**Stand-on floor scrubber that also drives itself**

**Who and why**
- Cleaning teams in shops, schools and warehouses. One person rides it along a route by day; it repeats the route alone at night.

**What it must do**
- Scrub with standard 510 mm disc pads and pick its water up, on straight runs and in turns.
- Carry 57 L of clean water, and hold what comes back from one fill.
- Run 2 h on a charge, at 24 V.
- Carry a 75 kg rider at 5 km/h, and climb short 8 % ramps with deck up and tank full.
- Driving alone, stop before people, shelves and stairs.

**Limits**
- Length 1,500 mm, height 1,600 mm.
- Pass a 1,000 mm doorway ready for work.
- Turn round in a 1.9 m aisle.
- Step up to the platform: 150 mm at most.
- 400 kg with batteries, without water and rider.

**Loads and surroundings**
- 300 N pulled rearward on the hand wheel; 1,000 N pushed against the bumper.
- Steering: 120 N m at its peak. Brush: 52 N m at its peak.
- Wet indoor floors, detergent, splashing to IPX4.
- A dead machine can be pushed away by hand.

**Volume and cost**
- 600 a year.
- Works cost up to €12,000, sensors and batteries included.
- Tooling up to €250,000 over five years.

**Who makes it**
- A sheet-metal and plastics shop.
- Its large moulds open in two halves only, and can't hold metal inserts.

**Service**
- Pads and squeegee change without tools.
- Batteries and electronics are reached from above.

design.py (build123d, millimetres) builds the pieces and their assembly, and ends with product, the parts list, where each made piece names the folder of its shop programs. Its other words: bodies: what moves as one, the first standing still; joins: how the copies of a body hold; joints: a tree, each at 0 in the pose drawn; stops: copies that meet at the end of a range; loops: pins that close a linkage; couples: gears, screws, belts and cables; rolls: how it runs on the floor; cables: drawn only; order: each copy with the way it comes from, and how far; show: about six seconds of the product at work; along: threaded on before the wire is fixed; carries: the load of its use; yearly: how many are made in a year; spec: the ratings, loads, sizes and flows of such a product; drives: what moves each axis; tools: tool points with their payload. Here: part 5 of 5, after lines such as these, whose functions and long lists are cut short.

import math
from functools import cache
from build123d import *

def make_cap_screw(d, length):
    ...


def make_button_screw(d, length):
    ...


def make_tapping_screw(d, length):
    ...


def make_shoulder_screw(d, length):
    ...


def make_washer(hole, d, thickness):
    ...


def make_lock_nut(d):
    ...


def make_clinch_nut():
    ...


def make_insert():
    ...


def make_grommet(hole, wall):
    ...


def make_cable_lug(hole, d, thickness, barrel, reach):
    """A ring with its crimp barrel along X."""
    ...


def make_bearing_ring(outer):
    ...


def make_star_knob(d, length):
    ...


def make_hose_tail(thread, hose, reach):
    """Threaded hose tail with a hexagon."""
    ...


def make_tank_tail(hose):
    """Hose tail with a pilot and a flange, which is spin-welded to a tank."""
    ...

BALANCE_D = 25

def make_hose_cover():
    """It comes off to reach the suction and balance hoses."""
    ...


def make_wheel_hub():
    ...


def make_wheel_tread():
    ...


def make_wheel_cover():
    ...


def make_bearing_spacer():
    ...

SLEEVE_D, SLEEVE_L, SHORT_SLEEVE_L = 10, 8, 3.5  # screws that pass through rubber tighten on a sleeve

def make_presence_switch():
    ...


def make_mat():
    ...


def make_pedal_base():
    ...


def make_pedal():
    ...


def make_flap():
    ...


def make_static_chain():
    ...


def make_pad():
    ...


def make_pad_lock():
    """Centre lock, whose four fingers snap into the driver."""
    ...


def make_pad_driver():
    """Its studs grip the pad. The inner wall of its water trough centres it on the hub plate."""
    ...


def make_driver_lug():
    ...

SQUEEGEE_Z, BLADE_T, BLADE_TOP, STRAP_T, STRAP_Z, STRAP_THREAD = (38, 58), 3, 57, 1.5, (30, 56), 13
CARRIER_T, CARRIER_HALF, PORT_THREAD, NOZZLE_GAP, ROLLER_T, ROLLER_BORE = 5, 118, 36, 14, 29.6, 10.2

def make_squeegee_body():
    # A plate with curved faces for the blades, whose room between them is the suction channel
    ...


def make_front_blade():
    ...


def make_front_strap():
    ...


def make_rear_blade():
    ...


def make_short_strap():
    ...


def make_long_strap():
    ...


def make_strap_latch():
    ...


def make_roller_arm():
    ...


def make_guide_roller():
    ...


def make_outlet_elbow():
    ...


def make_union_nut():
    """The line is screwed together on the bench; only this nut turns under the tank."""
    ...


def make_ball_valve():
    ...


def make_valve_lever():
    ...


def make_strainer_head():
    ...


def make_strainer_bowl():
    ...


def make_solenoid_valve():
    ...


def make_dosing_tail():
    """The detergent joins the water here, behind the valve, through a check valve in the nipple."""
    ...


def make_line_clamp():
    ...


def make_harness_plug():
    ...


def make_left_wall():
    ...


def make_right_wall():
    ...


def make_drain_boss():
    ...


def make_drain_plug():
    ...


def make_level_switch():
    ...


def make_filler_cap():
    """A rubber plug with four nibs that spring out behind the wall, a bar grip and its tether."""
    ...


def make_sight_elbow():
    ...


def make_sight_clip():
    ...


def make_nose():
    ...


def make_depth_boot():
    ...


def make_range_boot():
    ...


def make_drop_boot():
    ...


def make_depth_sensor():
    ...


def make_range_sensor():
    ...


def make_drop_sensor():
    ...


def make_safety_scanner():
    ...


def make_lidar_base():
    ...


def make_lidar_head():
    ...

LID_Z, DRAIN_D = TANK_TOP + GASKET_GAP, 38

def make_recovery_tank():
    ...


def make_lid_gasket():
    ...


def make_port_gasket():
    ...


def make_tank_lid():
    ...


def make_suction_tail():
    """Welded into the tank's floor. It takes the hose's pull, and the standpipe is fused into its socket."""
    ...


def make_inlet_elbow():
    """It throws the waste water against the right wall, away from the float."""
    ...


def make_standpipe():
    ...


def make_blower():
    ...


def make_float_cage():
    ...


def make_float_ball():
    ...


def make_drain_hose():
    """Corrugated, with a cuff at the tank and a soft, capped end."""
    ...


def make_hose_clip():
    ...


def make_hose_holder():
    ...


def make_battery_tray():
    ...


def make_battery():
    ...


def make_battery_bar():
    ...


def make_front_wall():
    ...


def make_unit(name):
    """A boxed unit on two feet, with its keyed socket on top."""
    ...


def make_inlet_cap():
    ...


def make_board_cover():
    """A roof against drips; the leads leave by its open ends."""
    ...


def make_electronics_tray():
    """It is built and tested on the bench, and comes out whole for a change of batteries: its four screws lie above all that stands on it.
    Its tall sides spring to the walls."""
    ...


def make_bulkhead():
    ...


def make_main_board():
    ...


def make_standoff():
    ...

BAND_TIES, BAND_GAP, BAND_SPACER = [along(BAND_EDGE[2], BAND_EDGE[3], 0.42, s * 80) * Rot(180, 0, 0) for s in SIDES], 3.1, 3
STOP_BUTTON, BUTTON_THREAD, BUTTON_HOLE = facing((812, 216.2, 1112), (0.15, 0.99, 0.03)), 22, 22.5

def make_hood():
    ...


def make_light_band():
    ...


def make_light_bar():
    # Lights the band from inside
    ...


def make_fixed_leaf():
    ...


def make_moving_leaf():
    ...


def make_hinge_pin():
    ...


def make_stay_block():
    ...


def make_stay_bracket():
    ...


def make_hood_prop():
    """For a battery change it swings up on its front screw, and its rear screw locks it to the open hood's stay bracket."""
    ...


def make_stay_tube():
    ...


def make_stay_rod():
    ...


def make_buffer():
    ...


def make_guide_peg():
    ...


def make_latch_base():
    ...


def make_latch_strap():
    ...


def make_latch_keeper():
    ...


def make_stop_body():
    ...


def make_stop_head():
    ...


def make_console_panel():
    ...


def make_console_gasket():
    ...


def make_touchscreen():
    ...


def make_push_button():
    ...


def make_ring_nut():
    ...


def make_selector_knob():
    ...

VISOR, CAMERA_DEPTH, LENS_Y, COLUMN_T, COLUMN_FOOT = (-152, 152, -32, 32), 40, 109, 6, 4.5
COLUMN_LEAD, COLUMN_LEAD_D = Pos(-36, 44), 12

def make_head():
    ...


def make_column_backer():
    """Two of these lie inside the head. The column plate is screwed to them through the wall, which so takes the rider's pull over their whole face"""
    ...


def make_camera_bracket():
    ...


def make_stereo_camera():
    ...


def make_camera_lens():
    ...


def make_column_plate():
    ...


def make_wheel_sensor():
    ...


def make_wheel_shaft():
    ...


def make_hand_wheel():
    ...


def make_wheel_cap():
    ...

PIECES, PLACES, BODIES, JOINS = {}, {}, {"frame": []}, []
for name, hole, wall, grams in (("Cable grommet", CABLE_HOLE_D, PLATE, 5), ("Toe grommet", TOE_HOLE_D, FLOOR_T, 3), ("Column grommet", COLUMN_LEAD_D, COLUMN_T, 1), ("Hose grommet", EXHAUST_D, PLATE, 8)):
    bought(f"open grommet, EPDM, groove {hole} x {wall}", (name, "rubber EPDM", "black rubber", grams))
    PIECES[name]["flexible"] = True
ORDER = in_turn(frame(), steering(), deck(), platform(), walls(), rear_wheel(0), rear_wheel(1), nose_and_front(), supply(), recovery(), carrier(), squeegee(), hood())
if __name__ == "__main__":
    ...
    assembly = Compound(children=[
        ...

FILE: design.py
        *[at * make_pad_driver() for at in PLACES["Pad driver"]],  # Pad driver
        *[at * make_driver_lug() for at in PLACES["Driver lug"]],  # Driver lug
        *[at * make_tapping_screw(4.8, 25) for at in PLACES["Screw 4.8x25"]],  # Screw 4.8x25
        *[at * make_pad() for at in PLACES["Pad"]],  # Pad
        *[at * make_pad_lock() for at in PLACES["Pad lock"]],  # Pad lock
        *[at * make_squeegee_body() for at in PLACES["Squeegee body"]],  # Squeegee body
        *[at * make_front_blade() for at in PLACES["Front blade"]],  # Front blade
        *[at * make_front_strap() for at in PLACES["Front strap"]],  # Front strap
        *[at * make_button_screw(5, 16) for at in PLACES["Screw M5x16"]],  # Screw M5x16
        *[at * make_rear_blade() for at in PLACES["Rear blade"]],  # Rear blade
        *[at * make_long_strap() for at in PLACES["Long strap"]],  # Long strap
        *[at * make_short_strap() for at in PLACES["Short strap"]],  # Short strap
        *[at * make_strap_latch() for at in PLACES["Strap latch"]],  # Strap latch
        *[at * make_hose_tail(PORT_THREAD, 38, SQUEEGEE_Z[1] - NOZZLE_GAP) for at in PLACES["Suction nozzle"]],  # Suction nozzle
        *[at * make_roller_arm() for at in PLACES["Roller arm"]],  # Roller arm
        *[at * make_button_screw(6, 20) for at in PLACES["Screw M6x20"]],  # Screw M6x20
        *[at * make_guide_roller() for at in PLACES["Guide roller"]],  # Guide roller
        *[at * make_star_knob(8, 20) for at in PLACES["Squeegee knob"]],  # Squeegee knob
        *[at * make_flap() for at in PLACES["Flap"]],  # Flap
        *[at * make_washer(6.4, SLEEVE_D, SHORT_SLEEVE_L) for at in PLACES["Short sleeve"]],  # Short sleeve
        *[at * make_static_chain() for at in PLACES["Static chain"]],  # Static chain
        *[at * make_presence_switch() for at in PLACES["Presence switch"]],  # Presence switch
        *[at * make_mat() for at in PLACES["Mat"]],  # Mat
        *[at * make_washer(6.4, SLEEVE_D, SLEEVE_L) for at in PLACES["Sleeve"]],  # Sleeve
        *[at * make_button_screw(6, 16) for at in PLACES["Screw M6x16"]],  # Screw M6x16
        *[at * make_pedal_base() for at in PLACES["Pedal base"]],  # Pedal base
        *[at * make_pedal() for at in PLACES["Pedal"]],  # Pedal
        *[at * make_harness_plug() for at in PLACES["Harness plug"]],  # Harness plug
        *[at * make_hose_cover() for at in PLACES["Hose cover"]],  # Hose cover
        *[at * make_left_wall() for at in PLACES["Left wall"]],  # Left wall
        *[at * make_insert() for at in PLACES["Insert"]],  # Insert
        *[at * make_tank_tail(BALANCE_D) for at in PLACES["Balance tail"]],  # Balance tail
        *[at * make_drain_boss() for at in PLACES["Drain boss"]],  # Drain boss
        *[at * make_drain_plug() for at in PLACES["Drain plug"]],  # Drain plug
        *[at * make_level_switch() for at in PLACES["Level switch"]],  # Level switch
        *[at * make_outlet_elbow() for at in PLACES["Outlet elbow"]],  # Outlet elbow
        *[at * make_filler_cap() for at in PLACES["Filler cap"]],  # Filler cap
        *[at * make_ball_valve() for at in PLACES["Ball valve"]],  # Ball valve
        *[at * make_union_nut() for at in PLACES["Union nut"]],  # Union nut
        *[at * make_valve_lever() for at in PLACES["Valve lever"]],  # Valve lever
        *[at * make_strainer_head() for at in PLACES["Strainer head"]],  # Strainer head
        *[at * make_strainer_bowl() for at in PLACES["Strainer bowl"]],  # Strainer bowl
        *[at * make_line_clamp() for at in PLACES["Line clamp"]],  # Line clamp
        *[at * make_solenoid_valve() for at in PLACES["Solenoid valve"]],  # Solenoid valve
        *[at * make_dosing_tail() for at in PLACES["Dosing tail"]],  # Dosing tail
        *[at * make_right_wall() for at in PLACES["Right wall"]],  # Right wall
        *[at * make_sight_elbow() for at in PLACES["Sight elbow"]],  # Sight elbow
        *[at * make_sight_clip() for at in PLACES["Sight clip"]],  # Sight clip
        *[at * make_wheel_hub() for at in PLACES["Wheel hub"]],  # Wheel hub
        *[at * make_wheel_tread() for at in PLACES["Wheel tread"]],  # Wheel tread
        *[at * make_bearing_ring(True) for at in PLACES["Bearing outer"]],  # Bearing outer
        *[at * make_bearing_ring(False) for at in PLACES["Bearing inner"]],  # Bearing inner
        *[at * make_bearing_spacer() for at in PLACES["Bearing spacer"]],  # Bearing spacer
        *[at * make_wheel_cover() for at in PLACES["Wheel cover"]],  # Wheel cover
        *[at * make_tapping_screw(3.5, 13) for at in PLACES["Screw 3.5x13"]],  # Screw 3.5x13
        *[at * make_depth_boot() for at in PLACES["Depth boot"]],  # Depth boot
        *[at * make_depth_sensor() for at in PLACES["Depth sensor"]],  # Depth sensor
        *[at * make_range_boot() for at in PLACES["Range boot"]],  # Range boot
        *[at * make_range_sensor() for at in PLACES["Range sensor"]],  # Range sensor
        *[at * make_drop_boot() for at in PLACES["Drop boot"]],  # Drop boot
        *[at * make_drop_sensor() for at in PLACES["Drop sensor"]],  # Drop sensor
        *[at * make_nose() for at in PLACES["Nose"]],  # Nose
        *[at * make_safety_scanner() for at in PLACES["Safety scanner"]],  # Safety scanner
        *[at * make_lidar_base() for at in PLACES["Lidar base"]],  # Lidar base
        *[at * make_lidar_head() for at in PLACES["Lidar head"]],  # Lidar head
        *[at * make_front_wall() for at in PLACES["Front wall"]],  # Front wall
        *[at * make_fixed_leaf() for at in PLACES["Fixed leaf"]],  # Fixed leaf
        *[at * make_bulkhead() for at in PLACES["Bulkhead"]],  # Bulkhead
        *[at * make_clinch_nut() for at in PLACES["Clinch nut"]],  # Clinch nut
        *[at * make_unit("Charger") for at in PLACES["Charger"]],  # Charger
        *[at * make_inlet_cap() for at in PLACES["Inlet cap"]],  # Inlet cap
        *[at * make_unit("Horn") for at in PLACES["Horn"]],  # Horn
        *[at * make_unit("Dosing pump") for at in PLACES["Dosing pump"]],  # Dosing pump
        *[at * make_unit("Detergent cartridge") for at in PLACES["Detergent cartridge"]],  # Detergent cartridge
        *[at * make_battery_tray() for at in PLACES["Battery tray"]],  # Battery tray
        *[at * make_battery() for at in PLACES["Battery"]],  # Battery
        *[at * make_battery_bar() for at in PLACES["Battery bar"]],  # Battery bar
        *[at * make_cable_lug(8.4, 18, 3, 13, 32) for at in PLACES["Battery lug"]],  # Battery lug
        *[at * make_cap_screw(8, 16) for at in PLACES["Screw M8x16 cap"]],  # Screw M8x16 cap
        *[at * make_electronics_tray() for at in PLACES["Electronics tray"]],  # Electronics tray
        *[at * make_standoff() for at in PLACES["Standoff"]],  # Standoff
        *[at * make_main_board() for at in PLACES["Main board"]],  # Main board
        *[at * make_board_cover() for at in PLACES["Board cover"]],  # Board cover
        *[at * make_button_screw(3, 6) for at in PLACES["Screw M3x6"]],  # Screw M3x6
        *[at * make_unit("Navigation computer") for at in PLACES["Navigation computer"]],  # Navigation computer
        *[at * make_unit("Traction controller") for at in PLACES["Traction controller"]],  # Traction controller
        *[at * make_unit("Steering controller") for at in PLACES["Steering controller"]],  # Steering controller
        *[at * make_unit("Safety controller") for at in PLACES["Safety controller"]],  # Safety controller
        *[at * make_unit("Converter") for at in PLACES["Converter"]],  # Converter
        *[at * make_unit("Contactor") for at in PLACES["Contactor"]],  # Contactor
        *[at * make_unit("Main contactor") for at in PLACES["Main contactor"]],  # Main contactor
        *[at * make_unit("Power relay") for at in PLACES["Power relay"]],  # Power relay

        *[at * make_unit("Main fuse") for at in PLACES["Main fuse"]],  # Main fuse
        *[at * make_unit("Fuse block") for at in PLACES["Fuse block"]],  # Fuse block
        *[at * make_unit("Battery plug") for at in PLACES["Battery plug"]],  # Battery plug
        *[at * make_recovery_tank() for at in PLACES["Recovery tank"]],  # Recovery tank
        *[at * make_tank_tail(DRAIN_D) for at in PLACES["Drain tail"]],  # Drain tail
        *[at * make_suction_tail() for at in PLACES["Suction tail"]],  # Suction tail
        *[at * make_inlet_elbow() for at in PLACES["Inlet elbow"]],  # Inlet elbow
        *[at * make_standpipe() for at in PLACES["Standpipe"]],  # Standpipe
        *[at * make_port_gasket() for at in PLACES["Port gasket"]],  # Port gasket
        *[at * make_float_cage() for at in PLACES["Float cage"]],  # Float cage
        *[at * make_float_ball() for at in PLACES["Float ball"]],  # Float ball
        *[at * make_blower() for at in PLACES["Blower"]],  # Blower
        *[at * make_hose_holder() for at in PLACES["Hose holder"]],  # Hose holder
        *[at * make_drain_hose() for at in PLACES["Drain hose"]],  # Drain hose
        *[at * make_hose_clip() for at in PLACES["Hose clip"]],  # Hose clip
        *[at * make_latch_keeper() for at in PLACES["Latch keeper"]],  # Latch keeper
        *[at * make_lid_gasket() for at in PLACES["Lid gasket"]],  # Lid gasket
        *[at * make_tank_lid() for at in PLACES["Tank lid"]],  # Tank lid
        *[at * make_star_knob(6, 16) for at in PLACES["Lid knob"]],  # Lid knob
        *[at * make_hood_prop() for at in PLACES["Hood prop"]],  # Hood prop
        *[at * make_stay_block() for at in PLACES["Stay block"]],  # Stay block
        *[at * make_stay_tube() for at in PLACES["Stay tube"]],  # Stay tube
        *[at * make_stay_rod() for at in PLACES["Stay rod"]],  # Stay rod
        *[at * make_shoulder_screw(8, 12) for at in PLACES["Stay screw"]],  # Stay screw
        *[at * make_hood() for at in PLACES["Hood"]],  # Hood
        *[at * make_guide_peg() for at in PLACES["Guide peg"]],  # Guide peg
        *[at * make_buffer() for at in PLACES["Buffer"]],  # Buffer
        *[at * make_stay_bracket() for at in PLACES["Stay bracket"]],  # Stay bracket
        *[at * make_stop_body() for at in PLACES["Stop button body"]],  # Stop button body
        *[at * make_stop_head() for at in PLACES["Stop button"]],  # Stop button
        *[at * make_washer(BUTTON_THREAD, 30, 4) for at in PLACES["Button cushion"]],  # Button cushion
        *[at * make_ring_nut() for at in PLACES["Ring nut"]],  # Ring nut
        *[at * make_washer(6.4, 18, BAND_SPACER) for at in PLACES["Band spacer"]],  # Band spacer
        *[at * make_light_band() for at in PLACES["Light band"]],  # Light band
        *[at * make_moving_leaf() for at in PLACES["Moving leaf"]],  # Moving leaf
        *[at * make_light_bar() for at in PLACES["Light bar"]],  # Light bar
        *[at * make_head() for at in PLACES["Head"]],  # Head
        *[at * make_camera_bracket() for at in PLACES["Camera bracket"]],  # Camera bracket
        *[at * make_stereo_camera() for at in PLACES["Stereo camera"]],  # Stereo camera
        *[at * make_camera_lens() for at in PLACES["Camera lens"]],  # Camera lens
        *[at * make_column_plate() for at in PLACES["Column plate"]],  # Column plate
        *[at * make_column_backer() for at in PLACES["Column backer"]],  # Column backer
        *[at * make_grommet(COLUMN_LEAD_D, COLUMN_T) for at in PLACES["Column grommet"]],  # Column grommet
        *[at * make_hinge_pin() for at in PLACES["Hinge pin"]],  # Hinge pin
        *[at * make_console_panel() for at in PLACES["Console panel"]],  # Console panel
        *[at * make_console_gasket() for at in PLACES["Console gasket"]],  # Console gasket
        *[at * make_touchscreen() for at in PLACES["Touchscreen"]],  # Touchscreen
        *[at * make_push_button() for at in PLACES["Push button"]],  # Push button
        *[at * make_selector_knob() for at in PLACES["Selector knob"]],  # Selector knob
        *[at * make_wheel_sensor() for at in PLACES["Wheel sensor"]],  # Wheel sensor
        *[at * make_wheel_shaft() for at in PLACES["Wheel shaft"]],  # Wheel shaft
        *[at * make_hand_wheel() for at in PLACES["Hand wheel"]],  # Hand wheel
        *[at * make_washer(13, 24, 2.5) for at in PLACES["Washer M12"]],  # Washer M12
        *[at * make_lock_nut(12) for at in PLACES["Nut M12"]],  # Nut M12
        *[at * make_wheel_cap() for at in PLACES["Wheel cap"]],  # Wheel cap
        *[at * make_latch_base() for at in PLACES["Latch base"]],  # Latch base
        *[at * make_latch_strap() for at in PLACES["Latch strap"]],  # Latch strap
    ])
